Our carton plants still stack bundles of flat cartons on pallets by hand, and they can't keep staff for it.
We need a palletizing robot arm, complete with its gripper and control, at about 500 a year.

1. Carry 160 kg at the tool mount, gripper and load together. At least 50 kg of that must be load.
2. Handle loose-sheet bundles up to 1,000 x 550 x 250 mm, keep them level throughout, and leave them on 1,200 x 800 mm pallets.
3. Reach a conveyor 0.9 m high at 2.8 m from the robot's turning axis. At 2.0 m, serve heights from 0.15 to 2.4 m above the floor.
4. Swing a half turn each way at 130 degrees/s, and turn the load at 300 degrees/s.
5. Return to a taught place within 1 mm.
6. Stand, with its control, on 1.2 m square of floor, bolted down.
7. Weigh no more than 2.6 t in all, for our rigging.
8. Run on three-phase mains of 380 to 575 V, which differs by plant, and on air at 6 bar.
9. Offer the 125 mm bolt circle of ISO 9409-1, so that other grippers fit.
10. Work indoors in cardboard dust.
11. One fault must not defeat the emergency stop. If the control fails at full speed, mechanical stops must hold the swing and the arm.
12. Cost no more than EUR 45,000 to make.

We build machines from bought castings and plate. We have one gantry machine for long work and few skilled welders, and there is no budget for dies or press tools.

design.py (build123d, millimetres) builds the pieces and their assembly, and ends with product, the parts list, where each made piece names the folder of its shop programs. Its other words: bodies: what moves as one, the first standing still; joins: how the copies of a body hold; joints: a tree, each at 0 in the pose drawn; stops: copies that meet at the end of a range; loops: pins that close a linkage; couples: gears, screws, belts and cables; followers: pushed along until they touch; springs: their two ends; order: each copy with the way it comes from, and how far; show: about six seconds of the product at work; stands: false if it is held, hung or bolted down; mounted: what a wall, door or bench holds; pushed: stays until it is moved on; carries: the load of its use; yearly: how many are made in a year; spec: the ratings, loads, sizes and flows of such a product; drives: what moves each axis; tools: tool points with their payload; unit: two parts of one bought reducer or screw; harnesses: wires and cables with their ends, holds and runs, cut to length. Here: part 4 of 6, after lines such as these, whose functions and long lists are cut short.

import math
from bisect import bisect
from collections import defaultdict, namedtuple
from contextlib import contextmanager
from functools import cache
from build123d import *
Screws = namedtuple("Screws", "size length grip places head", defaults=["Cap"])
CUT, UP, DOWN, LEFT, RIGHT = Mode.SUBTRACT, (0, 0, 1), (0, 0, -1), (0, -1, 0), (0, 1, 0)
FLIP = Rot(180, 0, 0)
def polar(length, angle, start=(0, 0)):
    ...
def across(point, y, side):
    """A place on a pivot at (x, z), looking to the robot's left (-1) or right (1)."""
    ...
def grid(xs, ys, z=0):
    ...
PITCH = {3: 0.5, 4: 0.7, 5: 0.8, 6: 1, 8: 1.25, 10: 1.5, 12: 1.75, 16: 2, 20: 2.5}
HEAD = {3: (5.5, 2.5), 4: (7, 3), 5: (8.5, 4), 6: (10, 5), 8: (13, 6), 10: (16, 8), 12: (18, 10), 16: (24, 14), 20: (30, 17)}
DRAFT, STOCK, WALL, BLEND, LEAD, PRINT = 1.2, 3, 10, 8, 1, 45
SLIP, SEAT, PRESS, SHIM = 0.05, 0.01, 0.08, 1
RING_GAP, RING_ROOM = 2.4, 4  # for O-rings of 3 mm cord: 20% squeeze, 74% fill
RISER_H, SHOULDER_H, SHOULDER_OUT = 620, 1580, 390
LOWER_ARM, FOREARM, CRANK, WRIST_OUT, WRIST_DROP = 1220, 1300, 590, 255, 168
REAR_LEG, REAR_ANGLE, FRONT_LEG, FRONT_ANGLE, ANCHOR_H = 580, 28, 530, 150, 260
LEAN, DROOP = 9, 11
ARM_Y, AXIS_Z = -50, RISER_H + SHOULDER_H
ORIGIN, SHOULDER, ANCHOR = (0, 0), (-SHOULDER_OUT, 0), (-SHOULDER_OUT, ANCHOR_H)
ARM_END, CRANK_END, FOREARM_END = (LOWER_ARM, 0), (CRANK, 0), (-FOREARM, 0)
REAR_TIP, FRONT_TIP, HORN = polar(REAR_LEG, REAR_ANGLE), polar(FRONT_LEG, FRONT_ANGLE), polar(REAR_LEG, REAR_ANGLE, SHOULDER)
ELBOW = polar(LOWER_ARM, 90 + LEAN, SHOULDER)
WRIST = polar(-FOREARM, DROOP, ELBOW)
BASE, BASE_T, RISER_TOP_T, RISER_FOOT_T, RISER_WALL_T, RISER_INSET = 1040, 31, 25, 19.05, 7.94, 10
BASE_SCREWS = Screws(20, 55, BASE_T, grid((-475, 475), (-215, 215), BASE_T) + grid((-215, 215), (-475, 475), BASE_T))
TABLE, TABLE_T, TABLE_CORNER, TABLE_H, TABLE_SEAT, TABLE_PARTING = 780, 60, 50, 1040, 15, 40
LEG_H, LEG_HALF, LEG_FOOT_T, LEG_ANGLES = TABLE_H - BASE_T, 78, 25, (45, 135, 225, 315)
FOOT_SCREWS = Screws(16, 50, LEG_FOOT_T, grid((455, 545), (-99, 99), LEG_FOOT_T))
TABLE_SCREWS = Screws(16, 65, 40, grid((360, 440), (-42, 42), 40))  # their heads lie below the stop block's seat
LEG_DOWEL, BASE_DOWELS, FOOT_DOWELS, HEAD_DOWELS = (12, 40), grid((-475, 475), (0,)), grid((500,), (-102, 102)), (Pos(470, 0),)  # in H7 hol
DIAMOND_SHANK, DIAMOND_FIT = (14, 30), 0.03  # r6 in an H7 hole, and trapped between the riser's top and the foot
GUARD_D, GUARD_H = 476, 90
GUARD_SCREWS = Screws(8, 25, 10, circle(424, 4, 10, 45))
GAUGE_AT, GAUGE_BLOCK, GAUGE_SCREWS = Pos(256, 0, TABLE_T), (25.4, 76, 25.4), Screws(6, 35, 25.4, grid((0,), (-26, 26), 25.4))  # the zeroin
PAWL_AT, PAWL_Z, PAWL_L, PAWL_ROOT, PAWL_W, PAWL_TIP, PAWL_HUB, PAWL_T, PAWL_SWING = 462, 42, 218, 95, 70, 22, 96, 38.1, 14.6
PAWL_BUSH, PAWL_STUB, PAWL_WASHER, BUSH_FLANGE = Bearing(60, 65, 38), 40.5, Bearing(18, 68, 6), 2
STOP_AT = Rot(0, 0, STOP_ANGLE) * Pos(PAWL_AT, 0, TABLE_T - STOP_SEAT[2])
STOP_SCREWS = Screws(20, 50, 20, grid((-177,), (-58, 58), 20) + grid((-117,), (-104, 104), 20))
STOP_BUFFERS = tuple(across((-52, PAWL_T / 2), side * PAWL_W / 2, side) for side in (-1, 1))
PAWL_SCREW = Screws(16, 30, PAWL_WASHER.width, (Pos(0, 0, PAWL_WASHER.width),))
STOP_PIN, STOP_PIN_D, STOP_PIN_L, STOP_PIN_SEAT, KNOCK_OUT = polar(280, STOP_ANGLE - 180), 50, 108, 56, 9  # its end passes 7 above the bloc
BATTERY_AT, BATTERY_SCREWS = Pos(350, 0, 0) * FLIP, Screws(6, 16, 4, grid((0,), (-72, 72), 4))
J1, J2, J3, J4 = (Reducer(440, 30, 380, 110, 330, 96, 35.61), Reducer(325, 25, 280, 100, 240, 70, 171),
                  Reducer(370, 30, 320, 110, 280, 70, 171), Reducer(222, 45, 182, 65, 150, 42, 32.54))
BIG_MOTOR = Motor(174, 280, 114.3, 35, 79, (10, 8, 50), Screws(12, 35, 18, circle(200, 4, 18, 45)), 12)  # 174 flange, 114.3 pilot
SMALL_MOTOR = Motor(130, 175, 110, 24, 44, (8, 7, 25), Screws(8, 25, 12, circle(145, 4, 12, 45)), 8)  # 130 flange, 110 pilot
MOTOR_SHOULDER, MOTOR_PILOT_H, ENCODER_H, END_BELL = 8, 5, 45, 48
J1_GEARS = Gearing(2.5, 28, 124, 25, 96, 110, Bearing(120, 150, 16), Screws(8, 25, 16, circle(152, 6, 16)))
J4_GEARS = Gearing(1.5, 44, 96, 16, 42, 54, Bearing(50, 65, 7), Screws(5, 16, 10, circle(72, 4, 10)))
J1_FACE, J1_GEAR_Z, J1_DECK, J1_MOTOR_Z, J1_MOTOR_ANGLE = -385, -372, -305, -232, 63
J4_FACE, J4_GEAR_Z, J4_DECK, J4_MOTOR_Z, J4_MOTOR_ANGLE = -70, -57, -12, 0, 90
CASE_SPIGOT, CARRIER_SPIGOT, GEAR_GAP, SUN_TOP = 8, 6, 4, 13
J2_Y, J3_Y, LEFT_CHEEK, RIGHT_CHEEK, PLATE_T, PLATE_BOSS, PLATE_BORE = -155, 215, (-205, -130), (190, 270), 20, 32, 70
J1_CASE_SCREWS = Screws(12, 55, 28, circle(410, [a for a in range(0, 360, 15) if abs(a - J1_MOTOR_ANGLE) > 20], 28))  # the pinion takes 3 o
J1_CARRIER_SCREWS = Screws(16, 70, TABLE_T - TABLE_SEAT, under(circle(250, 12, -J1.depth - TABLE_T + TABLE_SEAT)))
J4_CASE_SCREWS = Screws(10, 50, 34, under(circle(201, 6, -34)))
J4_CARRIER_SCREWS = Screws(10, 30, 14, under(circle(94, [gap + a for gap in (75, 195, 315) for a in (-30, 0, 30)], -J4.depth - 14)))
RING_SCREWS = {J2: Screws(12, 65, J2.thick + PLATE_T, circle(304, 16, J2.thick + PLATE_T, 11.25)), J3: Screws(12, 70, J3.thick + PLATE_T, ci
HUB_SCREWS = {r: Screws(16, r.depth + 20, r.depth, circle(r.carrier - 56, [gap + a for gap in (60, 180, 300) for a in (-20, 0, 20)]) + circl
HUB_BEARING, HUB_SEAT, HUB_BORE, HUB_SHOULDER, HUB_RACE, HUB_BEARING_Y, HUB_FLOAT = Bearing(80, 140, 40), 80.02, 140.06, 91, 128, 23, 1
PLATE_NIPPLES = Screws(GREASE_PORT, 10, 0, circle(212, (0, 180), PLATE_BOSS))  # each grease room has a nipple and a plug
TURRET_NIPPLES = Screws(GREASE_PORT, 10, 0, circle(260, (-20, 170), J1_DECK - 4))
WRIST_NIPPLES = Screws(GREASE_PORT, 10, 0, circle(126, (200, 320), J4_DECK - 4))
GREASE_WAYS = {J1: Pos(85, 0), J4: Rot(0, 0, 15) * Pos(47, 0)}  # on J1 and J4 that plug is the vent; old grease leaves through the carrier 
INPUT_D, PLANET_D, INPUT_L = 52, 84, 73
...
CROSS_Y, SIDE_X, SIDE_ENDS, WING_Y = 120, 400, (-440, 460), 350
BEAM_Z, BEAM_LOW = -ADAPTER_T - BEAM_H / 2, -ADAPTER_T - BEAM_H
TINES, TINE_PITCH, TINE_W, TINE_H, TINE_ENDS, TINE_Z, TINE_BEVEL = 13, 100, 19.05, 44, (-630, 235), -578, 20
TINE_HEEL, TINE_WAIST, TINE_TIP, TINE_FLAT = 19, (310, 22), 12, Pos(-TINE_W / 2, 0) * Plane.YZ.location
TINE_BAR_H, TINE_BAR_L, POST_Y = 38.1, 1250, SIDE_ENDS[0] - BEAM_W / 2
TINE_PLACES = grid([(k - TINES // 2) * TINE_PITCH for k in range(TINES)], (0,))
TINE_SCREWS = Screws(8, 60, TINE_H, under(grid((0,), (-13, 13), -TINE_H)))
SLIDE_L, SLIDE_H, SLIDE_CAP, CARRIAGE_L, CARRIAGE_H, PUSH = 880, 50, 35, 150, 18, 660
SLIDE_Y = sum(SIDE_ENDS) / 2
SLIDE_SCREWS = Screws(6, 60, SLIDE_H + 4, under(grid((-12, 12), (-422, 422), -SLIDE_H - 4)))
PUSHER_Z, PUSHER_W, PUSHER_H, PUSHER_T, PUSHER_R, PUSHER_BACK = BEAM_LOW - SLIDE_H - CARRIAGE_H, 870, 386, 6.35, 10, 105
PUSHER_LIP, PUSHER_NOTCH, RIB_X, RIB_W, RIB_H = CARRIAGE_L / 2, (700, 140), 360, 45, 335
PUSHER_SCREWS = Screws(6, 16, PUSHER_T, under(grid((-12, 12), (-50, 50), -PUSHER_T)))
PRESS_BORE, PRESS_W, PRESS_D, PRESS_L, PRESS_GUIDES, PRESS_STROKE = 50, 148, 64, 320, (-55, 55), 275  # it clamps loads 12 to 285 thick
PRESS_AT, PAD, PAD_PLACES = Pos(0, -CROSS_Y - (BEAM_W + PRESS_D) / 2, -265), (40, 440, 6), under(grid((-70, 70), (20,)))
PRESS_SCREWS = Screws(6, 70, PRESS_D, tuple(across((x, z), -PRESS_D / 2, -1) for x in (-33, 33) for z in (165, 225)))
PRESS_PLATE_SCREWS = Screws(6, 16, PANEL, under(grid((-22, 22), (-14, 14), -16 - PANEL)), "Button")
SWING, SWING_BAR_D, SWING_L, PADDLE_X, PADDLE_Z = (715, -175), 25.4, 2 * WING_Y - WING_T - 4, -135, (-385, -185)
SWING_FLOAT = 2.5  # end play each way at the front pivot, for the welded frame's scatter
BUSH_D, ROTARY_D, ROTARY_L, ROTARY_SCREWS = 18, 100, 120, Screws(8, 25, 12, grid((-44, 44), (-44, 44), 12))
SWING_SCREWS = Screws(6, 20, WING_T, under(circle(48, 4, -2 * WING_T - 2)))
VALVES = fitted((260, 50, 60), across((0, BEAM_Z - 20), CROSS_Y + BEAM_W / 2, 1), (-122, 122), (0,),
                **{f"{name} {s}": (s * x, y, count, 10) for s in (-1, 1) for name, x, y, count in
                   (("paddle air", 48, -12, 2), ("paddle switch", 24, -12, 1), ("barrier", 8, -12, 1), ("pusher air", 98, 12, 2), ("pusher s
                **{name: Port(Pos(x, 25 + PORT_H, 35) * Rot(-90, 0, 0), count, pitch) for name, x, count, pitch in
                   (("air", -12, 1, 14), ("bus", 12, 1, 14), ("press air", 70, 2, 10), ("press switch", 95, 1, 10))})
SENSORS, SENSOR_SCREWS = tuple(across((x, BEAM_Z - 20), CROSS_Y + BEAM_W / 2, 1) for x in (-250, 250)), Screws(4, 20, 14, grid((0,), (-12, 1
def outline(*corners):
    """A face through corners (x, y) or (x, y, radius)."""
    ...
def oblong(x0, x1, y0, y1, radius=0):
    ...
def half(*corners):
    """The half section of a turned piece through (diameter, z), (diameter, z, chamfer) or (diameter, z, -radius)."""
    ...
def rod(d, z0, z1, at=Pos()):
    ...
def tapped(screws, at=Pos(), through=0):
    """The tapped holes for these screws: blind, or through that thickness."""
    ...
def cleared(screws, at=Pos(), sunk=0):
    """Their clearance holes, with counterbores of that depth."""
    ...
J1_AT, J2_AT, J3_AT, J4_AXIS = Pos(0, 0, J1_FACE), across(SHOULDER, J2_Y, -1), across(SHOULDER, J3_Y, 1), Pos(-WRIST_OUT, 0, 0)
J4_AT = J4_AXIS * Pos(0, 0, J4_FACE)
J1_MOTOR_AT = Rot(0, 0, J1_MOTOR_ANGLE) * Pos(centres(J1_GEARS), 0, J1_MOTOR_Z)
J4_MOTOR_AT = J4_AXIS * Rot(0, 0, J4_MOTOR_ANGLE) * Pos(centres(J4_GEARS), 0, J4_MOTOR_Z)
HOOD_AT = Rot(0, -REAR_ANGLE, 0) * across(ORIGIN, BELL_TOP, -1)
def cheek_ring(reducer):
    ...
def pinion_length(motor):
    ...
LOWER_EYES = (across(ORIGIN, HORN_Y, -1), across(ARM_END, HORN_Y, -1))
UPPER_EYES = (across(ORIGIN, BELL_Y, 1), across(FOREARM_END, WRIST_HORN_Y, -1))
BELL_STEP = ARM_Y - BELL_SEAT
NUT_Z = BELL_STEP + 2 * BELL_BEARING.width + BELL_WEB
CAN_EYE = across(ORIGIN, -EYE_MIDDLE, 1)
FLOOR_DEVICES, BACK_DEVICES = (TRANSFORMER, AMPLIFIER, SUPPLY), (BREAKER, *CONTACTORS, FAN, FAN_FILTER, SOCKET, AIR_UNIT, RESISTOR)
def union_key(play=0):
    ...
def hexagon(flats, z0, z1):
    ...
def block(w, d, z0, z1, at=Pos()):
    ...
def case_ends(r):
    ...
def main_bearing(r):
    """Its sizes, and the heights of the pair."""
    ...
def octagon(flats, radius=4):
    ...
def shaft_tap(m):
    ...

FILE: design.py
@cache
def make_grommet(bore, seat, depth):
    with BuildPart() as grommet:
        revolve(half((bore, -depth, 2), (seat, -depth, LEAD), (seat, 0), (seat + 10, 0), (seat + 10, 4, LEAD), (bore, 4, 2)), Axis.Z)
    return grommet.part


@cache
def make_spacer(size, length):
    with BuildPart() as spacer:
        add([hexagon(HEAD[size][0], 0, length), rod(size, -2 * size, 0)])
        add(rod(size, length - 2 * size, length), mode=CUT)
    return spacer.part


@cache
def make_gland(thread, cable):
    with BuildPart() as gland:
        add([rod(thread, -PANEL_T - 6, thread), hexagon(thread + 5, 0, 5)])
        add(rod(cable, -20, thread), mode=CUT)
    return gland.part


@cache
def make_gland_nut(thread):
    with BuildPart() as nut:
        add(hexagon(thread + 6, 0, 5))
        add(rod(thread, 0, 5), mode=CUT)
    return nut.part


@cache
def make_panel_socket():
    with BuildPart() as socket:
        add([rod(25, -PANEL_T - 12, 18), hexagon(30, 0, 5)])
        add(rod(20, 8, 18), mode=CUT)
    return socket.part


@cache
def make_stop_button():
    with BuildPart() as button:
        revolve(half((0, -40), (22, -40), (22, 0), (30, 0), (30, 14), (40, 16), (40, 28, 5), (0, 28)), Axis.Z)
    return button.part


@cache
def make_handle():
    with BuildPart() as handle:
        extrude(Plane.XZ * outline((-56, 0), (-44, 0), (-44, 24, 6), (44, 24, 6), (44, 0), (56, 0), (56, 34, 14), (-56, 34, 14)), 6, both=True)
        add(tapped(HANDLE_SCREWS), mode=CUT)
    return handle.part


def device_box(device):
    """The width and depth of a device's housing between its screws."""
    (w, d, _), at = device.size, device.screws.places[-1].position
    return (2 * at.X - 16, d) if at.X > at.Y else (w, 2 * at.Y - 16)


def poles(port):
    return [port.at * Pos((k - (port.poles - 1) / 2) * port.pitch, (row - (port.rows - 1) / 2) * port.pitch) for row in range(port.rows) for k in range(port.poles)]


def terminals(ports):
    return [block(p.poles * p.pitch + 3, max(p.rows * p.pitch + 3, 10), -PORT_H - 1, 0, p.at) - [rod(min(0.6 * p.pitch, 6), -8, 0, at) for at in poles(p)] for p in ports.values()]


def make_device(device, fins=0):
    """A housing on a foot plate, with its terminals, and cooling slots along its sides."""
    (w, d, h), (wide, deep) = device.size, device_box(device)
    with BuildPart() as unit:
        add(block(w, d, 0, device.screws.grip))
        if device is TRANSFORMER:
            add(block(wide - 30, 60, 0, h))
            with GridLocations(wide / 3, 0, 3, 1):
                add(Solid.extrude(Pos(0, 0, 50) * oblong(-41, 41, -deep / 2, deep / 2, 24), (0, 0, h - 100)))
        else:
            extrude(oblong(-wide / 2, wide / 2, -deep / 2, deep / 2, 3), h, dir=UP)
        add(cleared(device.screws), mode=CUT)
        if fins:
            with GridLocations(wide / (fins + 1), deep, fins, 2):
                add(block(8, 30, 20, h - 25), mode=CUT)
        if device is BREAKER:
            add([rod(40, -PANEL_T - 10, 0), block(10, 38, -PANEL_T - 28, 0)])
        if device.neck:
            extrude(oblong(*device.neck), 8, dir=DOWN)
        add(terminals(device.ports))
    return unit.part


@cache
def make_fan():
    w, d, h = FAN.size
    with BuildPart() as fan:
        with BuildSketch():
            RectangleRounded(w, d, 6)
            Circle(w / 2 - 4, mode=CUT)
            Circle(22)
            with PolarLocations(38, 7):
                Rectangle(40, 14)
        extrude(amount=h)
        add(cleared(FAN.screws), mode=CUT)
    return fan.part


@cache
def make_fan_filter():
    # Its mat is left out
    _, d, h = FAN_FILTER.size
    with BuildPart() as grille:
        add(make_device(FAN_FILTER))
        add(block(d - 6, d - 6, 0, h - 3), mode=CUT)
        with GridLocations(0, 10, 1, 11):
            add(block(d - 10, 6, 0, h), mode=CUT)
    return grille.part


@cache
def make_door_filter():
    # Its mat is left out
    w, d, h = DOOR_FILTER
    with BuildPart() as frame:
        with BuildSketch():
            RectangleRounded(w, d, 4)
            Rectangle(w - 20, d - 20, mode=CUT)
            with GridLocations(0, 125, 1, 2):
                Rectangle(w, 8)
        extrude(amount=h)
    return frame.part


@cache
def make_battery_box():
    with BuildPart() as box:
        add([block(60, 164, 0, BATTERY_SCREWS.grip), block(60, 124, 0, 125), block(12, 90, 20, 110, Pos(34, 0))])
        add([rod(10, 0, 3, at * Rot(0, 90, 0)) for at in grid((40,), (-32, 32), 65)])  # the lid's screws
        add(cleared(BATTERY_SCREWS), mode=CUT)
    return box.part


@cache
def make_union_body():
    rim, low = WRIST_TUBE_FLANGE
    with BuildPart() as body:
        revolve(half((UNION_STEM + 0.1, low), (rim, low), (rim, WRIST_TUBE_SCREWS.grip, 0.5), (UNION_D, WRIST_TUBE_SCREWS.grip), (UNION_D, UNION_H, 2), (0, UNION_H),
                     (0, UNION_H - 8), (30.1, UNION_H - 8), (30.1, 14), (UNION_STEM + 0.1, 14)), Axis.Z)
        add([rod(14, -11, 0, at) for at in UNION_PORTS])
        add(cleared(WRIST_TUBE_SCREWS), mode=CUT)
    return body.part


@cache
def make_union_rotor():
    with BuildPart() as rotor:
        extrude(Pos(0, 0, -UNION_L) * union_key(), 50, dir=UP)
        chamfer(rotor.faces().sort_by(Axis.Z)[0].edges(), LEAD)
        add([rod(UNION_STEM, 50 - UNION_L, 15), rod(30, 14.05, UNION_H - 8.05)])
    return rotor.part


@cache
def make_slide_barrel():
    run = SLIDE_L - 2 * SLIDE_CAP
    with BuildPart() as barrel:
        add(block(50, SLIDE_L, -SLIDE_SCREWS.grip, 0))
        add([block(60, run, -60, -SLIDE_H), block(8, run, -60, -25), rod(32, -run / 2, run / 2, across((0, -25), 0, 1)), *cleared(SLIDE_SCREWS)], mode=CUT)
    return barrel.part


@cache
def make_slide_carriage():
    with BuildPart() as carriage:
        add([block(50, CARRIAGE_L, 0, CARRIAGE_H - 0.1), block(7.9, CARRIAGE_L, 0, CARRIAGE_H + 25), rod(31.9, -CARRIAGE_L / 2, CARRIAGE_L / 2, across((0, CARRIAGE_H + 25), 0, 1))])
        add(tapped(PUSHER_SCREWS), mode=CUT)
    return carriage.part


@cache
def make_press_body():
    with BuildPart() as body:
        extrude(oblong(-PRESS_W / 2, PRESS_W / 2, -PRESS_D / 2, PRESS_D / 2, 4), PRESS_L, dir=UP)
        add([rod(PRESS_BORE, PRESS_L - PRESS_STROKE - 25, PRESS_L - 10), rod(20.1, 0, 30), *[rod(20.1, 0, PRESS_L, Pos(x, 0)) for x in PRESS_GUIDES], *cleared(PRESS_SCREWS)], mode=CUT)
    return body.part


@cache
def make_press_ram():
    with BuildPart() as ram:
        add([block(PRESS_W - 4, PRESS_D - 4, -16, -1), rod(20, -1, PRESS_L - 10), rod(PRESS_BORE - 0.1, PRESS_L - 25, PRESS_L - 10)])
        add([rod(20, -1, PRESS_L + 20, Pos(x, 0)) for x in PRESS_GUIDES])
        add(tapped(PRESS_PLATE_SCREWS, through=15), mode=CUT)
    return ram.part


@cache
def make_pad(size):
    with BuildPart() as pad:
        Box(*size, align=(Align.CENTER, Align.CENTER, Align.MIN))
    return pad.part


@cache
def make_rotary_body():
    with BuildPart() as body:
        extrude(oblong(-54, 54, -54, 54, 8), ROTARY_SCREWS.grip, dir=UP)
        extrude(octagon(ROTARY_D, 12), ROTARY_L, dir=UP)
        add([rod(30.06, 0, 12), rod(60.2, 12, 40), *cleared(ROTARY_SCREWS)], mode=CUT)
    return body.part


@cache
def make_rotary_flange():
    with BuildPart() as flange:
        add([rod(60, -WING_T - 2, -0.5), rod(30, -1, 13), rod(60, 12.1, 39.9)])
        add(tapped(SWING_SCREWS), mode=CUT)
    return flange.part


@cache
def make_bush(bore, outer, length):
    rim, top = outer + 6, length + BUSH_FLANGE
    with BuildPart() as bush:
        revolve(half((bore + SLIP, 0.1), (rim, 0.1), (rim, BUSH_FLANGE), (outer + 0.03, BUSH_FLANGE), (outer + 0.03, top, 0.3), (bore + SLIP, top)), Axis.Z)
    return bush.part


@cache
def make_shoulder_screw(length):
    with BuildPart() as screw:
        revolve(half((0, -18), (12, -18, 0.6), (12, 0), (16, 0), (16, length), (24, length), (24, length + 11, 1), (0, length + 11)), Axis.Z)
        add(hexagon(8, length + 5, length + 11), mode=CUT)
    return screw.part


@cache
def make_sensor():
    with BuildPart() as sensor:
        extrude(oblong(-12, 12, -19, 19, 2), SENSOR_SCREWS.grip, dir=UP)
        add(cleared(SENSOR_SCREWS), mode=CUT)
    return sensor.part


# Where the links stand


def link_at(point, angle=0):
    return Pos(point[0], 0, AXIS_Z + point[1]) * Rot(0, -angle, 0)


def facing(at, way=UP):
    """A direction of that place, in the product's frame."""
    return [round(v, 6) + 0 for v in (at * Pos(*way)).position - at.position]


def spot(at, *offset):
    return [round(v, 3) + 0 for v in (at * Pos(*offset)).position]


PLATE_AT, TABLE_AT, CABINET = Pos(0, 0, RISER_H), Pos(0, 0, RISER_H + TABLE_H), Pos(0, 0, RISER_H + BASE_T + CABINET_FOOT)
TURRET, ARM, CRANK_AT, FORE = link_at(ORIGIN), link_at(SHOULDER, 90 + LEAN), link_at(SHOULDER, DROOP), link_at(ELBOW, DROOP)
LINK, LOWER_ROD = link_at(polar(CRANK, DROOP, SHOULDER), 90 + LEAN), link_at(HORN, 90 + LEAN)
BELL, UPPER_ROD, HAND = link_at(ELBOW), link_at(polar(FRONT_LEG, FRONT_ANGLE, ELBOW), DROOP), link_at(WRIST)
CAN = Pos(0, CAN_Y, 0) * link_at(ELBOW, math.degrees(math.atan2(ANCHOR[1] - ELBOW[1], ANCHOR[0] - ELBOW[0])) - 90)
TOOL = HAND * Pos(-WRIST_OUT, 0, -WRIST_DROP)
HORN_PIN, ANCHOR_PIN = TURRET * across(HORN, HORN_Y, -1), TURRET * across(ANCHOR, ANCHOR_Y, 1)
REAR_PIN, FRONT_PIN, WRIST_PIN = BELL * across(REAR_TIP, HORN_Y, -1), BELL * across(FRONT_TIP, BELL_Y, 1), HAND * across(FRONT_TIP, WRIST_HORN_Y, -1)
MOTORS = {"J1": TURRET * J1_MOTOR_AT * Rot(0, 0, 180), "J2": TURRET * J2_AT * Pos(0, 0, J2.thick + PLATE_BOSS),
          "J3": TURRET * J3_AT * Pos(0, 0, J3.thick + PLATE_BOSS) * Rot(0, 0, 180), "J4": HAND * J4_MOTOR_AT * Rot(0, 0, 90)}
MAIN_MOTORS = ("J1", "J3", "J2")  # in the order of fitting
TUBE_TOP, PAWL = TURRET * Pos(0, 0, J1_DECK + TUBE_COLLAR[1]), TABLE_AT * STOP_AT * Pos(0, 0, PAWL_Z)
ELBOW_SHAFT = FORE * across(ORIGIN, ARM_Y, -1) * Rot(0, 0, 135)
PUSHER_AT = TOOL * Pos(0, SLIDE_Y - PUSH / 2, PUSHER_Z)
UNION = HAND * J4_AXIS * Pos(0, 0, J4_DECK)

# The order of assembly: it gives each copy its place, its body and its joins
# Every screw and stud in the pedestal, arm and gripper is set with thread-locking fluid, which is no join here
# Pins and shafts are chilled before they are pressed in; the taper bearings are light fits and are listed without a join

places, bodies, joins, order = defaultdict(list), defaultdict(list), [], []


def put(name, body, *spots, way=None, travel=150, join=None, **words):
    """One step. Without a way, the copies come in along their own z."""
    copies = [f"{name}-{len(places[name]) + k + 1}" for k in range(len(spots))]
    places[name] += spots
    bodies[body] += copies
    order.append({"put": copies, **(words or {"from": way or facing(spots[0]), "travel": travel})})
    joins.extend([copy, other, join[0]] for copy in copies for other in (join or ())[1:])
    return copies[0] if len(copies) == 1 else copies


def screw_name(screws):
    return f"{screws.head} screw M{screws.size}x{screws.length}"


def screw_in(screws, body, *frames, singly=False):
    spots = [frame * at for frame in frames for at in screws.places]
    for step in [[at] for at in spots] if singly else [spots]:
        put(screw_name(screws), body, *step, travel=screws.length + (60 if singly else 25))


@contextmanager
def together():
    """The parts of a bought unit go in as one."""
    first = len(order)
    yield
    order[first:] = [{**order[first], "put": [copy for step in order[first:] for copy in step["put"]]}]


@contextmanager
def aside(name, way=None, travel=200, **words):
    """A group that is built on the bench."""
    first = len(order)
    yield
    order[first:] = [{"group": name, "steps": order[first:]}, {"put": ["@" + name], **(words or {"from": way, "travel": travel})}]


def taper_bearing(name, at, shaft, housing, way):
    with together():
        put(f"{name} bearing cone", shaft, at, way=way)
        put(f"{name} bearing cup", housing, at)


def end_plate(at, body, length=END_SCREW.length):
    put("End plate", body, at, travel=30)
    screw_in(END_SCREW._replace(length=length), body, at)


def overhung_pin(at, body, boss):
    put("Rod pin", body, at, join=("press", boss))
    end_plate(at * Pos(0, 0, -BOSS_T) * FLIP, body)


def purge_seal(name, seal, at, body, housing, way=UP):
    """It lies above that place, with its lip turned away from the bearing, so that spare grease can leave"""
    put(f"{name} seal", body, at * Pos(0, 0, seal.width) * FLIP, way=facing(at, way), join=("press", housing))


def close_eye(at, pin, body, link):
    """Seal, two bearings face to face, the end plate that clamps their cones, and the shims and cap that set their cups."""
    purge_seal("Rod", ROD_SEAL, at * Pos(0, 0, EYE_GAP + 1), body, link)
    for turn in (FLIP, Pos()):
        taper_bearing("Rod", at * Pos(0, 0, EYE_MIDDLE) * turn, pin, body, facing(at))
    end_plate(at * Pos(0, 0, PIN_END), pin)
    put("Rod shim", body, at * Pos(0, 0, PIN_END))
    greased_cap("Rod cap", at * Pos(0, 0, EYE_TOP), ROD_CAP_SCREWS, body)


def close_lug(name, bearing, seal, at, gap, shoulder, pin, body, fork):
    purge_seal(name, seal, at * Pos(0, 0, gap + 1), body, fork)
    taper_bearing(name, at * Pos(0, 0, shoulder), pin, body, facing(at))
    put(f"{name} shim", body, at * Pos(0, 0, shoulder + bearing.width))


def cap(name, at, screws, body, singly=False):
    put(name, body, at)
    screw_in(screws, body, at, singly=singly)


def greased_cap(name, at, screws, body):
    cap(name, at, screws, body)
    put("Cap nipple", body, at * CAP_NIPPLE.places[0], travel=12)


def sealed(name, at, seal, floor, body):
    """A ring whose seal is pressed in from the bearing's side, on the bench."""
    with aside(name.lower(), facing(at)):
        ring = put(name, body, at)
        put(seal, body, at * Pos(0, 0, floor) * FLIP, join=("press", ring))


def press_shaft(name, at, shoulder, travel):
    """A plug in its blind end keeps the grease from the cables."""
    with aside(name.lower(), facing(at), travel):
        shaft = put(name, "forearm", at, join=("press", "Forearm-1"))
        put("Bore plug", "forearm", at * Pos(0, 0, LEAD - shoulder - ARM_BEARING.width), way=facing(at, DOWN), join=("press", shaft))
        put("Window liner", "forearm", at, way=facing(at, (1, 0, 0)), travel=50, join=("glue", shaft))


def dowels(spots, frames, z, piece):
    put("Leg dowel", "base", *[frame * at * Pos(0, 0, z - LEG_DOWEL[1] / 2) for frame in frames for at in spots], travel=50, join=("press", piece))


def grease_ports(ports, body, frame):
    for name, at in zip(("Grease nipple", "Screw plug"), ports.places):
        put(name, body, frame * at)


def weld_nuts(screws, frame, sheet):
    put("Weld nut", "base", *[frame * at * Pos(0, 0, -screws.grip - FLOOR_T) * FLIP for at in screws.places], travel=20, join=("weld", sheet))


def earth_screw(at):
    put("Earth lock washer", "base", at * Pos(0, 0, -EARTH_SCREWS.grip), travel=30)
    put("Earth screw", "base", at, travel=30)


def earthed(screws, frame):
    """A cover's screws, on serrated washers that bite through its coat."""
    put("Earth lock washer", "base", *[frame * at for at in screws.places], travel=20)
    screw_in(screws, "base", frame * Pos(0, 0, EARTH_SCREWS.grip))


def gasketed(name, foam, seat):
    """A cover with its gasket; gives the cover's place."""
    cover = put(name, "base", at := seat * Pos(0, 0, GASKET))
    put(foam, "base", at * Pos(0, 0, -GASKET_FREE), way=facing(at, DOWN), travel=20, join=("glue", cover))
    return at


def reducer(axis, r, at, case, carrier, hub=None):
    with together():
        put(f"{axis} reducer case", case, at)
        put(f"{axis} reducer carrier", carrier, hub or at)
        put(f"{axis} main bearing", case, *[at * Pos(0, 0, z) for z in main_bearing(r)[1]])
        put(f"{axis} oil seal", case, at * Pos(0, 0, case_ends(r)[0]))
        if r not in RING_SCREWS:
            put(f"{axis} sun gear", f"{axis} sun", at)


def centre_stage(axis, gears, at, body):
    cap(f"{axis} centre gear", at * Pos(0, 0, SUN_TOP), gears.screws, f"{axis} sun")
    with together():
        put(f"{axis} gear bearing inner", f"{axis} sun", seat := at * Pos(0, 0, SUN_TOP + gears.width + GEAR_GAP), join=("press", f"{axis} centre gear-1"))
        put(f"{axis} gear bearing outer", body, seat)


def servo(axis, size, m, body, gears=None, angle=0):
    """A motor, with its gear keyed on and drawn against the shaft's shoulder."""
    at, rotor = MOTORS[axis], f"{axis} rotor"
    shaft = Pos(at.position) * Rot(0, 0, angle + (180 + angle * gears.wheel) / gears.pinion) if gears else at
    with aside(f"{axis} motor", facing(at)):
        with together():
            put(f"{size} motor stator", body, at)
            put(f"{size} motor rotor", rotor, shaft)
            put(f"{size} motor brake", body, at * Pos(0, 0, m.length - ENCODER_H - 40))
            put(f"{size} motor encoder", body, at)
        put("Motor O-ring", body, at * Pos(0, 0, RING_GAP / 2), way=facing(at, DOWN))
        put(f"{size} motor key", rotor, shaft, way=facing(shaft, (1, 0, 0)))
        if gears:
            put(f"{axis} pinion", rotor, low := shaft * Pos(0, 0, -MOTOR_SHOULDER - pinion_length(m)), way=DOWN)
            tip = low * Pos(0, 0, 1.5 * m.tip) * FLIP
        else:
            put(f"{axis} input gear", rotor, shaft, way=facing(at, DOWN))
            tip = shaft * Pos(0, 0, -MOTOR_SHOULDER - INPUT_L) * FLIP
        if m is BIG_MOTOR:
            end_plate(tip, rotor, 70 if gears else END_SCREW.length)
        else:
            cap("Pinion washer", tip, Screws(m.tip, 25, 3, (Pos(0, 0, 3),)), rotor)
    screw_in(m.screws, body, at)


def build_pedestal():
    foot = put("Riser foot", "base", Pos())
    walls = []
    for turn in range(0, 360, 90):
        at = Rot(0, 0, turn) * across((RISER_WALL_T / 2, RISER_FOOT_T), RISER_INSET + RISER_WALL_T - BASE / 2, -1)
        walls.append(put("Riser side" if turn % 180 else "Riser wall", "base", at, way=UP, join=("weld", foot, *walls[-1:])))
    joins.append([walls[-1], walls[0], "weld"])  # MAG fillet welds
    dowels(BASE_DOWELS, [PLATE_AT], 0, put("Riser top", "base", Pos(0, 0, RISER_H - RISER_TOP_T), join=("weld", *walls)))
    cap("Base plate", PLATE_AT, BASE_SCREWS, "base")
    dowels(FOOT_DOWELS[:1], feet := [PLATE_AT * Pos(0, 0, BASE_T) * Rot(0, 0, a) for a in LEG_ANGLES], 0, "Base plate-1")
    put("Diamond pin", "base", *[at * FOOT_DOWELS[1] * Pos(0, 0, -(BASE_T + DIAMOND_SHANK[1]) / 2) for at in feet], travel=50, join=("press", "Base plate-1"))
    legs = put("Leg", "base", *feet)
    screw_in(FOOT_SCREWS, "base", *feet)
    for leg, at in zip(legs, feet):
        dowels(HEAD_DOWELS, [at], LEG_H, leg)
    put("Table", "base", TABLE_AT)
    screw_in(TABLE_SCREWS, "base", *[TABLE_AT * Rot(0, 0, a) for a in LEG_ANGLES])
    put("Screw plug", "base", TABLE_AT * J1_DRAIN, travel=30)
    cap("Battery box", TABLE_AT * Pos(0, 0, 2) * BATTERY_AT, BATTERY_SCREWS, "base")
    cap("Guard ring", TABLE_AT * Pos(0, 0, TABLE_T), GUARD_SCREWS, "base")
    cap("Gauge block", TABLE_AT * GAUGE_AT, GAUGE_SCREWS, "base")
    cap("Stop block", TABLE_AT * STOP_AT, STOP_SCREWS, "base")
    with aside("pawl", UP):
        pawl = put("Stop pawl", "pawl", at := PAWL * Pos(0, 0, BUSH_FLANGE))
        put("Pawl bush", "pawl", PAWL, way=DOWN, join=("press", pawl))
        for pad in STOP_BUFFERS:
            put("Stop buffer", "pawl", at * pad, travel=20, join=("glue", pawl))
    cap("Pawl washer", PAWL * Pos(0, 0, PAWL_STUB), PAWL_SCREW, "base")

def build_turret():
    at = TURRET * J1_AT
    put("Tube seal", "base", at * Pos(0, 0, -J1.depth - TUBE_SEAL.width), join=("press", "Table-1"))
    put("Table O-ring", "base", at * Pos(0, 0, RING_GAP / 2 - J1.depth))
    reducer("J1", J1, at, "turret", "base")
    screw_in(J1_CARRIER_SCREWS, "base", at)
    centre_stage("J1", J1_GEARS, at, "turret")
    put("J1 O-ring", "turret", at * Pos(0, 0, -RING_GAP / 2))
    with aside("turret casting", UP):
        casting = put("Turret", "turret", TURRET)
        put("Stop pin", "turret", at * Pos(*STOP_PIN, STOP_PIN_SEAT), way=DOWN, travel=80, join=("press", casting))
    for place in J1_CASE_SCREWS.places:  # those under the beam come in from the middle
        x, y, _ = place.position
        path = [[0, 0, 112 if x > 0 else 180], *[[0, 70, 0]] * (y < -140 and x < 120)]
        put(screw_name(J1_CASE_SCREWS), "turret", at * place, path=path)
    put("Tube O-ring", "turret", TURRET * Pos(0, 0, J1_DECK - RING_GAP))
    tube = put("Cable tube", "turret", TUBE_TOP * Pos(0, 0, -TUBE_L), travel=500)
    put("Tube flange", "turret", TUBE_TOP)
    screw_in(TUBE_SCREWS, "turret", TURRET * Pos(0, 0, J1_DECK))
    put("Trunk grommet", "turret", TUBE_TOP, join=("press", tube))
    cap("Cable stay", TURRET * STAY_AT, STAY_SCREWS, "turret")
    servo("J1", "Main", BIG_MOTOR, "turret", J1_GEARS, J1_MOTOR_ANGLE)
    grease_ports(TURRET_NIPPLES, "turret", TURRET)
    put("Nose buffer", "turret", *[TURRET * at for at in TURRET_BUFFERS.places])
    for mark in MARKS:
        cap("Zero mark", TURRET * mark, MARK_SCREW, "turret")


def close_shoulder(axis, r, at, link, hub):
    with aside(f"{axis} reducer", facing(at)):
        reducer(axis, r, at, "turret", link, hub)
        put(f"{axis} hub O-ring", link, hub * Pos(0, 0, RING_GAP / 2 - r.depth), way=facing(at, DOWN))
    screw_in(HUB_SCREWS[r], link, hub)
    put(f"{axis} plate O-ring", "turret", at * Pos(0, 0, r.thick - RING_GAP / 2))
    put(f"{axis} motor plate", "turret", plate := at * Pos(0, 0, r.thick))
    screw_in(RING_SCREWS[r], "turret", at)
    grease_ports(PLATE_NIPPLES, "turret", plate)
    servo(axis, "Main", BIG_MOTOR, "turret")


def pin_link(frame, body, fork):
    put("Link pin", "drive link", frame * across(CRANK_END, ARM_Y, 1), join=("press", "Drive link-1"))
    for side, name in ((-1, "Link cap"), (1, "Link cover")):
        close_lug("Link", LINK_BEARING, LINK_SEAL, at := frame * across(CRANK_END, ARM_Y, side), LINK_GAP, LINK_SHOULDER, "drive link", body, fork)
        greased_cap(name, at * Pos(0, 0, LINK_FACE), LINK_CAP_SCREWS, body)


def close_elbow():
    put("Forearm", "forearm", FORE, way=UP, travel=400)
    press_shaft("Elbow shaft", ELBOW_SHAFT, ELBOW_SHOULDER, 400)
    left, right = (ARM * across(ARM_END, ARM_Y, side) for side in (-1, 1))
    for lug in (left, right):
        close_lug("Arm", ARM_BEARING, ARM_SEAL, lug, ELBOW_GAP, ELBOW_SHOULDER, "forearm", "lower arm", "Lower arm-1")
    sealed("Elbow ring", face := left * Pos(0, 0, ELBOW_FACE), "Shaft seal", CAP_T - SEAL_LIP, "lower arm")
    screw_in(ARM_CAP_SCREWS, "lower arm", face)
    cap("Balancer journal", right * Pos(0, 0, ELBOW_FACE), JOURNAL_SCREWS, "lower arm")
    put("Grease nipple", "lower arm", *[ARM * at for at in ELBOW_NIPPLES], travel=30)


def build_arm():
    seat = across(ORIGIN, HUB_BEARING_Y, 1)
    with aside("arm", UP, 600):  # the drive loop is closed in a jig, and hangs in the hoist until both reducers are in
        arm = put("Lower arm", "lower arm", ARM)
        with together():
            put("Hub bearing inner", "lower arm", ARM * seat, join=("press", arm))
            put("Hub bearing outer", "crank", CRANK_AT * seat)
        for at in ARM_BUFFERS.places + HEEL_BUFFERS.places:
            put("Buffer", "lower arm", ARM * at, travel=30)
        with aside("crank and link", RIGHT):
            crank = put("Crank", "crank", CRANK_AT)
            put("Drive link", "drive link", LINK, way=facing(CRANK_AT, (1, 0, 0)))
            pin_link(CRANK_AT, "crank", crank)
        close_elbow()
        pin_link(FORE, "forearm", "Forearm-1")
    close_shoulder("J3", J3, TURRET * J3_AT, "crank", CRANK_AT * across(ORIGIN, J3_Y, 1))
    close_shoulder("J2", J2, TURRET * J2_AT, "lower arm", ARM * across(ORIGIN, J2_Y, -1))


def build_wrist():
    at, housing = HAND * J4_AT, "Wrist housing-1"
    with aside("wrist", (-1, 0, 0)):
        put("Wrist housing", "wrist", HAND)
        with aside("J4 reducer", DOWN):
            reducer("J4", J4, at, "wrist", "tool")
            put("J4 O-ring", "wrist", at * Pos(0, 0, 1.5 + RING_ROOM / 2))
            centre_stage("J4", J4_GEARS, at, "wrist")
        screw_in(J4_CASE_SCREWS, "wrist", at)
        put("Wrist tube O-ring", "wrist", UNION * Pos(0, 0, -RING_GAP))
        put("Wrist tube", "wrist", UNION)
        with together():
            put("Union body", "wrist", UNION, travel=220)
            put("Union rotor", "tool", UNION)
        screw_in(WRIST_TUBE_SCREWS, "wrist", UNION)
        put("Wrist tube seal", "tool", at * Pos(0, 0, -J4.depth), way=DOWN, join=("press", "J4 reducer carrier-1"))
        put("Drain O-ring", "tool", at * GREASE_WAYS[J4] * Pos(0, 0, RING_GAP / 2 - J4.depth), way=DOWN)
        put("Tool flange", "tool", TOOL, way=DOWN)
        screw_in(J4_CARRIER_SCREWS, "tool", at)
        put("Screw plug", "tool", TOOL * J4_DRAIN, travel=30)
        put("Grease nipple", "wrist", *[HAND * port for port in WRIST_LUG_NIPPLES], travel=30)
        grease_ports(WRIST_NIPPLES, "wrist", HAND * J4_AXIS)
        servo("J4", "Wrist", SMALL_MOTOR, "wrist", J4_GEARS, J4_MOTOR_ANGLE)
        overhung_pin(WRIST_PIN, "wrist", housing)
        put("Wrist grommet", "wrist", HAND * WRIST_OUTLET, travel=40, join=("press", housing))
    press_shaft("Wrist shaft", FORE * across(FOREARM_END, ARM_Y, 1), WRIST_SHOULDER, 300)
    for side, face in zip((-1, 1), WRIST_FACES):
        close_lug("Arm", ARM_BEARING, ARM_SEAL, lug := HAND * across(ORIGIN, ARM_Y, side), WRIST_GAP, WRIST_SHOULDER, "forearm", "wrist", housing)
        if side > 0:
            sealed("Wrist sleeve", lug * Pos(0, 0, SLEEVE_AT) * Rot(0, 0, -135), "Shaft seal", SHAFT_SEAL.width + SEAL_LIP, "wrist")
        cap("Wrist cap", lug * Pos(0, 0, face), ARM_CAP_SCREWS, "wrist")


def build_levelling():
    put("Upper rod", "upper rod", UPPER_ROD, way=LEFT)
    close_eye(UPPER_ROD * UPPER_EYES[1], "wrist", "upper rod", "Upper rod-1")
    hub = BELL * across(ORIGIN, ARM_Y, -1)
    with aside("bell crank", LEFT):
        bell = put("Bell crank", "bell crank", BELL)
        for pin in (REAR_PIN, FRONT_PIN):
            overhung_pin(pin, "bell crank", bell)
        taper_bearing("Bell", hub * Pos(0, 0, BELL_STEP), "forearm", "bell crank", RIGHT)
        purge_seal("Shaft", SHAFT_SEAL, hub * Pos(0, 0, BELL_STEP - SHAFT_SEAL.width - 1), "bell crank", bell, DOWN)
        put("Grease nipple", "bell crank", BELL * BELL_NIPPLE, travel=30)
    put("Bell spacer", "forearm", hub * Pos(0, 0, BELL_STEP + BELL_BEARING.width))
    taper_bearing("Bell", hub * Pos(0, 0, NUT_Z) * FLIP, "forearm", "bell crank", LEFT)
    put("Tab washer", "forearm", ELBOW_SHAFT * Pos(0, 0, NUT_Z))
    put("Lock nut", "forearm", ELBOW_SHAFT * Pos(0, 0, NUT_Z + TAB_WASHER.width))  # drawn fully tight against the spacer; a tab is then bent into a slot
    sealed("Bell ring", top := BELL * across(ORIGIN, BELL_TOP, -1), "Bell seal", BELL_CAP_SCREWS.grip - SEAL_LIP, "bell crank")
    screw_in(BELL_CAP_SCREWS, "bell crank", top)
    close_eye(UPPER_ROD * UPPER_EYES[0], "bell crank", "upper rod", "Upper rod-1")
    overhung_pin(HORN_PIN, "turret", "Turret-1")
    put("Lower rod", "lower rod", LOWER_ROD, way=LEFT)
    for eye, pin in zip(LOWER_EYES, ("turret", "bell crank")):
        close_eye(LOWER_ROD * eye, pin, "lower rod", "Lower rod-1")


def build_balancer():
    along = lambda z: CAN * Pos(0, 0, z)
    put("Anchor pin", "turret", ANCHOR_PIN, join=("press", "Turret-1"))
    put("Anchor washer", "turret", behind := ANCHOR_PIN * Pos(0, 0, -BOSS_T) * FLIP, travel=30)
    screw_in(END_SCREW, "turret", behind * Pos(0, 0, ANCHOR_WASHER.width - END_PLATE_T))
    with aside("balancer", RIGHT):  # closed in a press
        end = put("Can end", "can", lid := along(CAN_TOP + CAN_L))
        put("Rod bush", "can", lid * Pos(0, 0, CAN_END_T - CAN_END_L), join=("press", end))
        put("Rod wiper", "can", lid * Pos(0, 0, CAN_END_T - WIPER.width), join=("press", end))
        put("Grease nipple", "can", lid * CAN_NIPPLE, travel=30)
        for name in ("Inner", "Outer"):
            foot = lid * Pos(0, 0, SPRING_SEAT_T - CAN_SPIGOT - SPRINGS[f"{name} spring"].steps[1]) * FLIP
            put(f"{name} sleeve", "can", foot, travel=350)
            put(f"{name} seat", "can", foot, travel=350)
        put("Can tube", "can", along(CAN_TOP), way=(back := facing(CAN, DOWN)), travel=350)
        screw_in(CAN_SCREWS, "can", lid)
        for name, spring in SPRINGS.items():
            put(name, "can", along(PISTON_AT + PISTON_T + spring.steps[0]), way=back, travel=750)
        with aside("piston", back, 850):
            put("Piston rod", "piston", along(PISTON_AT + PISTON_BOSS))
            put("Piston", "piston", along(PISTON_AT), way=back)
            screw_in(PISTON_SCREW, "piston", along(PISTON_AT + PISTON_BOSS))
            for turn in (0, 180):
                put("Guide shell", "piston", groove := along(PISTON_AT + (PISTON_T - GUIDE_RING.width) / 2) * Rot(0, 0, turn), way=facing(groove, (1, 0, 0)))
        put("Can head", "can", CAN, way=back)
        screw_in(CAN_SCREWS, "can", along(CAN_TOP) * FLIP)
        put("Screw plug", "can", *[along(CAN_TOP) * FLIP * at for at in JACK_HOLES.places], travel=30)
        put("Rod stud", "piston", along(BALANCER_L - ROD_END + ROD_STUD.length))
        put("Rod end", "piston", along(BALANCER_L))
    close_eye(CAN * CAN_EYE, "lower arm", "can", "Can head-1")
    close_eye(along(BALANCER_L) * CAN_EYE, "turret", "piston", "Rod end-1")


def build_controller():
    with aside("controller", path=[[0, 0, 50], [0, -1000, 0]]):
        low, high = (SIDE_SCREWS._replace(places=SIDE_SCREWS.places[k::2]) for k in (0, 1))
        floor = put("Cabinet floor", "base", CABINET)
        for screws, at in (*[(device.screws, device.at) for device in FLOOR_DEVICES], *[(low, at) for at in SIDES]):
            weld_nuts(screws, CABINET * at, floor)
        ends = [put(name, "base", CABINET * at * Pos(0, 0, -PANEL_T), way=UP, join=("weld", floor)) for name, at in (("Cabinet back", BACK), ("Cabinet frame", FRONT))]
        with aside("roof", UP):
            roof = put("Cabinet roof", "base", CABINET * Pos(0, 0, CABINET_H), join=("weld", *ends))  # stitch welds
            for at in SIDES:
                weld_nuts(high, CABINET * at, roof)
        for name, at, nut in (("Stop button", STOP_BUTTON, 22), ("Mains gland", MAINS_GLAND, 25), ("Pendant socket", PENDANT, 25), ("Cell socket", CELL, 25), ("Battery gland", BATTERY_GLAND, 12)):
            put(name, "base", CABINET * at)
            put(f"Panel nut M{nut}", "base", CABINET * at * Pos(0, 0, -PANEL_T) * FLIP)
        for at in EARTH_SCREWS.places:
            earth_screw(CABINET * BACK * at)
        for name, board in (("Main board", MAIN_BOARD), ("Stop board", STOP_BOARD)):
            put("Board spacer", "base", *[CABINET * board.at * hole * Pos(0, 0, -BOARD_T - BOARD_SPACER) for hole in board.screws.places])
            cap(name, CABINET * board.at, board.screws, "base")
        for name, device in (("Breaker", BREAKER), *[("Contactor", c) for c in CONTACTORS], ("Fan", FAN), ("Fan filter", FAN_FILTER), ("Robot socket", SOCKET), ("Air unit", AIR_UNIT),
                             ("Servo amplifier", AMPLIFIER), ("Transformer", TRANSFORMER), ("Power supply", SUPPLY), ("Braking resistor", RESISTOR)):
            cap(name, CABINET * device.at, device.screws, "base", singly=True)
        for name, at in zip(("outer side", "inner side"), SIDES):
            with aside(name, facing(at)):
                gasketed("Cabinet side", "Side gasket", CABINET * at)
            earthed(SIDE_SCREWS, CABINET * at)
    screw_in(CABINET_SCREWS, "base", CABINET, singly=True)
    for at in STRAP_SCREWS.places:
        earth_screw(CABINET * at)
    with aside("door", LEFT):
        door = gasketed("Cabinet door", "Door gasket", CABINET * FRONT)
        put("Door filter", "base", door * DOOR_VENTS * FLIP, join=("glue", "Cabinet door-1"))
        put("Door panel", "base", door * Pos(0, 0, SHELL_T))
        for at in HANDLES:
            cap("Door handle", door * at, HANDLE_SCREWS, "base")
    earthed(DOOR_SCREWS, CABINET * FRONT)


ARM_CLAMPS = [*[("turret", TURRET * at) for at in POST_CLAMPS], *[("lower rod", LOWER_ROD * at) for at in ROD_CLAMPS], ("bell crank", BELL * BELL_CLAMP)]


def build_cable_ways():
    for at in (FORE * clip for clip in FOREARM_CLIPS):
        put("Cable clip", "forearm", at, path=[facing(at, move) for move in ((0, 0, 3), (-57, 0, 0), (0, 0, -70))])
        screw_in(CLIP_SCREW, "forearm", at)
    for body, at in ARM_CLAMPS:
        cap("Cable clamp", at, CLAMP_SCREWS, body)
    for at in CHEEK_CLAMPS:
        cap("Branch clamp", TURRET * at, CLAMP_SCREWS, "turret")
    put("Long spacer", "base", *[CABINET * TRUNK_CLAMP * at * Pos(0, 0, -TRUNK_SCREWS.grip - DUCT_SPACER) for at in TRUNK_SCREWS.places], travel=40)
    cap("Trunk clamp", CABINET * TRUNK_CLAMP, TRUNK_SCREWS, "base")
    put("Long spacer", "turret", *[TURRET * DUCT * at * Pos(0, 0, -DUCT_T) for at in DUCT_SCREWS.places])
    cap("Duct cover", TURRET * DUCT * Pos(0, 0, DUCT_SPACER), DUCT_SCREWS, "turret")
    cap("Elbow hood", BELL * HOOD_AT, HOOD_SCREWS, "bell crank")

def build_gripper():
    put("Tool dowel", "tool", *[TOOL * at * Pos(0, 0, -DOWEL_OUT) for at in TOOL_DOWELS], way=DOWN, join=("press", "Tool flange-1"))
    with aside("gripper", DOWN):  # the frame is MIG welded in a jig, and painted before anything is screwed on
        plate = put("Adapter plate", "tool", TOOL * Pos(0, 0, -ADAPTER_T))
        cross = [put(name, "tool", TOOL * Pos(0, y, BEAM_Z), way=DOWN, join=("weld", plate)) for name, y in (("Front beam", -CROSS_Y), ("Rear beam", CROSS_Y))]
        upright = lambda s, y, x=0, z=0: TOOL * Pos(0, y, 0) * Rot(0, 0, 90 - 90 * s) * across((x, z), WING_T / 2, -1)
        posts = []
        for s in (-1, 1):
            beam = put("Side beam", "tool", TOOL * Pos(s * SIDE_X, SLIDE_Y, BEAM_Z), way=(s, 0, 0), join=("weld", *cross))
            posts.append(put("Fork post", "tool", TOOL * Pos(s * SIDE_X, POST_Y, TINE_Z + TINE_BAR_H), way=LEFT, join=("weld", beam)))
            for name, y in (("Front wing", -WING_Y - SWING_FLOAT), ("Rear wing", WING_Y)):
                put(name, "tool", upright(s, y), way=(s, 0, 0), join=("weld", beam))
        bar = put("Tine bar", "tool", fork := TOOL * Pos(0, POST_Y, TINE_Z), way=DOWN, join=("weld", *posts))
        put("Truss plate", "tool", TOOL * across((0, TINE_Z + 10), POST_Y - BEAM_W / 2, -1), join=("weld", bar, *posts))
        put("Tine", "tool", *[fork * at * TINE_FLAT for at in TINE_PLACES], way=DOWN)
        screw_in(TINE_SCREWS, "tool", *[fork * at for at in TINE_PLACES])
        for s, body in ((-1, "outer paddle"), (1, "inner paddle")):
            with together():
                put("Pusher cylinder", "tool", barrel := TOOL * Pos(s * SIDE_X, SLIDE_Y, BEAM_LOW), way=DOWN)
                put("Pusher carriage", "pusher", PUSHER_AT * Pos(s * SIDE_X, 0))
            screw_in(SLIDE_SCREWS, "tool", barrel)
            axis = (s * SWING[0], SWING[1])
            front, rear = TOOL * across(axis, -SWING_L / 2, -1), TOOL * across(axis, WING_Y + WING_T / 2, 1)
            put("Swing bush", "tool", front * Pos(0, 0, SWING_FLOAT), way=RIGHT, join=("press", f"Front wing-{1 + (s > 0)}"))
            with aside(body, (s, 0, 0), 60):
                pivot = put("Swing bar", body, front * FLIP)
                arms = [put("Swing arm", body, upright(s, end * (SWING_L - WING_T) / 2, *SWING), way=(0, end, 0), join=("weld", pivot)) for end in (-1, 1)]
                put("Side paddle", body, TOOL * Pos(s * (SWING[0] + PADDLE_X), -40, SWING[1] + sum(PADDLE_Z) / 2) * Rot(0, -90 * s, 90), join=("weld", *arms))
            put("Shoulder screw", body, front)
            with together():
                put("Rotary actuator", "tool", rear)
                put("Rotary flange", body, rear)
            screw_in(ROTARY_SCREWS, "tool", rear)
            screw_in(SWING_SCREWS, body, rear, singly=True)
        with aside("pusher", RIGHT, 1000):
            blade = put("Pusher", "pusher", PUSHER_AT)
            put("Pusher rib", "pusher", *[PUSHER_AT * Pos(x - WING_T / 2, 0) * Plane.YZ.location for x in (-RIB_X, RIB_X)], way=LEFT, join=("weld", blade))
        screw_in(PUSHER_SCREWS, "pusher", *places["Pusher carriage"])
        cap("Valve terminal", TOOL * VALVES.at, VALVES.screws, "tool")
        for at in SENSORS:
            cap("Light barrier", TOOL * at, SENSOR_SCREWS, "tool")
        with together():
            put("Press cylinder", "tool", TOOL * PRESS_AT, travel=300)
            put("Press ram", "press", TOOL * PRESS_AT)
        screw_in(PRESS_SCREWS, "tool", TOOL * PRESS_AT)
        platen = put("Press plate", "press", face := TOOL * PRESS_AT * Pos(0, 0, -16 - PANEL), way=RIGHT, travel=900)
        screw_in(PRESS_PLATE_SCREWS, "press", TOOL * PRESS_AT)
        put("Press pad", "press", *[face * at for at in PAD_PLACES], travel=30, join=("glue", platen))
    put(screw_name(TOOL_SCREWS), "tool", *[TOOL * at for at in TOOL_SCREWS.places], path=[[0, 0, -160], [0, 900, 0]])


def on_rim(d, y0, y1, y):
    """A witness plate's place on the drafted rim of a cast ring."""
    off = y - (y0 + y1) / 2
    return Rot(0, -WITNESS_ANGLE, 0) * Pos(d / 2 - abs(off) * math.tan(math.radians(DRAFT)), y) * Rot(0, 0, math.copysign(DRAFT, off)) * Rot(0, 90, 0)


def build_marks():
    """They are stuck on line to line while a fixture holds the robot at zero: arm straight ahead, lower arm upright, forearm level, dowels in line with it."""
    upright = lambda r, angle, z, lean=0: Rot(0, 0, angle) * Pos(r, 0, z) * Rot(0, 90 + lean, 0) * Rot(0, 0, 90)
    r, high, slope = GUARD_D / 2, GUARD_H - 16, 2 / GUARD_H
    ring = [upright(r - slope * (GUARD_H - high), math.degrees(math.asin(at.position.X / r)) - 90, TABLE_T + high, math.degrees(slope)) for at in MARKS]
    toe = Pos(polar(cheek_ring(J2) / 2, WITNESS_ANGLE)[1], 0) * Rot(0, WITNESS_ANGLE - 90, 0) * on_rim(2 * TOE[0], ARM_Y - TOE[1], ARM_Y + TOE[1], ARM_Y - TOE[1] + 13)
    for body, piece, at in (*[("base", "Guard ring-1", TABLE_AT * at) for at in ring],
                            ("turret", "Turret-1", link_at(SHOULDER) * on_rim(cheek_ring(J2), LEFT_CHEEK[0] - STOCK, LEFT_CHEEK[1], LEFT_CHEEK[1] - 20)),
                            ("lower arm", "Lower arm-1", ARM * toe),
                            ("turret", "Turret-1", link_at(SHOULDER) * on_rim(cheek_ring(J3), RIGHT_CHEEK[0], RIGHT_CHEEK[1] + STOCK, RIGHT_CHEEK[0] + 20)),
                            ("crank", "Crank-1", CRANK_AT * on_rim(*CRANK_HUB, CRANK_HUB[2] - 21)),
                            ("wrist", "J4 reducer case-1", HAND * J4_AT * upright(J4.flange / 2, 180, 13 - J4.thick)),
                            ("tool", "Tool flange-1", TOOL * upright(FLANGE_D / 2, 180, FLANGE_T - 10))):
        put("Witness plate", body, at, travel=15, join=("glue", piece))


for build in (build_pedestal, build_turret, build_arm, build_wrist, build_levelling, build_balancer, build_controller, build_gripper, build_cable_ways, build_marks):
    build()

# The parts list

YELLOW, GREY, BLACK, STEEL, ALU = "#f2d418 paint", "#a3a4a1 paint", "#1b1b1d paint", "steel", "#9c9d9e paint"
DUCTILE, IRON, S235, DC01, C45, ALLOY = "ductile iron", "cast iron", "mild steel S235", "steel DC01", "steel C45", "alloy steel 42CrMo4"
MADE = {
    (S235, BLACK): "Riser foot, Riser wall, Riser side, Riser top, Rod cap, Link cap, Wrist cap",
    (S235, GREY): "Base plate, Gauge block, Cabinet floor, Cabinet roof, Cabinet back, Cabinet frame, Door panel",
    (S235, "dark grey paint"): "Cable tube, Tube flange",
    (S235, YELLOW): "Link cover, Elbow ring, Bell ring, Can tube, Can end",
    (S235, "zinc steel"): "Zero mark",
    (DC01, GREY): "Cabinet side, Cabinet door",
    (DC01, YELLOW): "Duct cover, Cable stay",
    (IRON, GREY): "Leg, Table",
    (IRON, STEEL): "Piston",
    (DUCTILE, YELLOW): "Turret, Lower arm, Crank, Forearm, Drive link, Lower rod, Upper rod, Bell crank, Wrist housing, Can head, Rod end",
    (IRON, BLACK): "Guard ring",
    (IRON, YELLOW): "Elbow hood",
    (C45, YELLOW): "J2 motor plate, J3 motor plate, End plate",
    (C45, "blackened steel"): "Tool flange, Wrist tube, Wrist sleeve",
    ("structural steel S355", "blackened steel"): "Stop pawl",
    (DUCTILE, GREY): "Stop block",
    (ALLOY, STEEL): "Stop pin, Rod pin, Anchor pin, Link pin, Elbow shaft, Wrist shaft",
    (ALLOY, YELLOW): "Balancer journal",
    ("case-hardening steel 16MnCr5", STEEL): "J1 centre gear, J4 centre gear, J1 pinion, J4 pinion",
    ("hardened shaft steel", "chrome"): "Piston rod",
    ("phosphor bronze", "bronze"): "Rod bush",
    ("spring steel", STEEL): "Outer spring, Middle spring, Inner spring",
    ("acetal (POM)", "white plastic"): "Outer sleeve, Inner sleeve",
    ("PA12", "black plastic"): "Window liner",
    ("stainless steel 304", STEEL): "Witness plate",
    (S235, "blackened steel"): "Outer seat, Inner seat",
    ("foam", "black rubber"): "Door gasket, Side gasket",
    ("FR4", "green"): "Main board, Stop board",
    ("aluminium 6061-T6", ALU): "Adapter plate, Front beam, Rear beam, Side beam, Fork post, Tine bar, Truss plate, Front wing, Rear wing, Swing bar, Swing arm, Side paddle",
    ("aluminium 6061-T6", "aluminium"): "Tine, Press plate",
    ("aluminium 5052-H32", "dark grey paint"): "Pusher, Pusher rib",
}
pieces = {name: {"folder": name.lower().replace(" ", "_"), "material": material, "finish": finish} for (material, finish), names in MADE.items() for name in names.split(", ")}
pieces["Link cover"]["folder"] = "link_cap"


def thread(male, d, z0, z1, at=Pos(), pitch=None):
    return {"male": male, "d": d, "pitch": pitch or PITCH[d], "from": spot(at, 0, 0, z0), "to": spot(at, 0, 0, z1)}


def threads_for(screws, at=Pos()):
    return [thread(False, screws.size, -screws.grip, -screws.length - 2 * PITCH[screws.size], at * place) for place in screws.places]


def buy(name, what, finish=STEEL, grams=None, **words):
    pieces[name] = {"bought": what, "finish": finish, **({"grams": grams} if grams else {}), **words}


RUBBER = {"finish": "black rubber", "material": "rubber NBR"}
for name in places:
    if " screw M" in name:
        buy(name, ("ISO4762 " if name.startswith("Cap") else "ISO7380 ") + name.split()[-1], "blackened steel")
for axis, what, kilos, case_threads, carrier_threads in (
        ("J1", "hollow cycloidal reducer RV-320C, ratio 35.61", 80, threads_for(J1_CASE_SCREWS), threads_for(J1_CARRIER_SCREWS)),
        ("J2", "cycloidal reducer RV-320E, ratio 171", 44, [], []), ("J3", "cycloidal reducer RV-450E, ratio 171", 66, [], []),
        ("J4", "hollow cycloidal reducer RV-50C, ratio 32.54", 14.6, [], threads_for(J4_CARRIER_SCREWS))):
    buy(f"{axis} reducer case", what, YELLOW if axis == "J4" else "blackened steel", round(300 * kilos), threads=case_threads)
    buy(f"{axis} reducer carrier", what, STEEL, round(600 * kilos), threads=carrier_threads)
    buy(f"{axis} main bearing", what, "chrome", round(35 * kilos))
    buy(f"{axis} oil seal", what, **RUBBER)
    if gears := {"J1": J1_GEARS, "J4": J4_GEARS}.get(axis):
        buy(f"{axis} sun gear", what, STEEL, round(30 * kilos), threads=threads_for(gears.screws, Pos(0, 0, SUN_TOP)))
    else:
        buy(f"{axis} input gear", what, STEEL, 640)
for size, m, what, kilos in (("Main", BIG_MOTOR, "AC servo motor 400 V 5.5 kW 30 Nm 20 A 4000 rpm with 24 V brake and absolute encoder", 29),
                             ("Wrist", SMALL_MOTOR, "AC servo motor 400 V 2.3 kW 8 Nm 5.3 A 4000 rpm with 24 V brake and absolute encoder", 9.6)):
    buy(f"{size} motor stator", what, BLACK, round(580 * kilos))
    buy(f"{size} motor rotor", what, STEEL, round(270 * kilos), threads=threads_for(shaft_tap(m)))
    buy(f"{size} motor brake", what, "zinc steel", round(120 * kilos))
    buy(f"{size} motor encoder", what, "#a8302e plastic", round(30 * kilos))
    buy(f"{size} motor key", "parallel key DIN 6885 A {} x {} x {}".format(*m.key), material=C45)
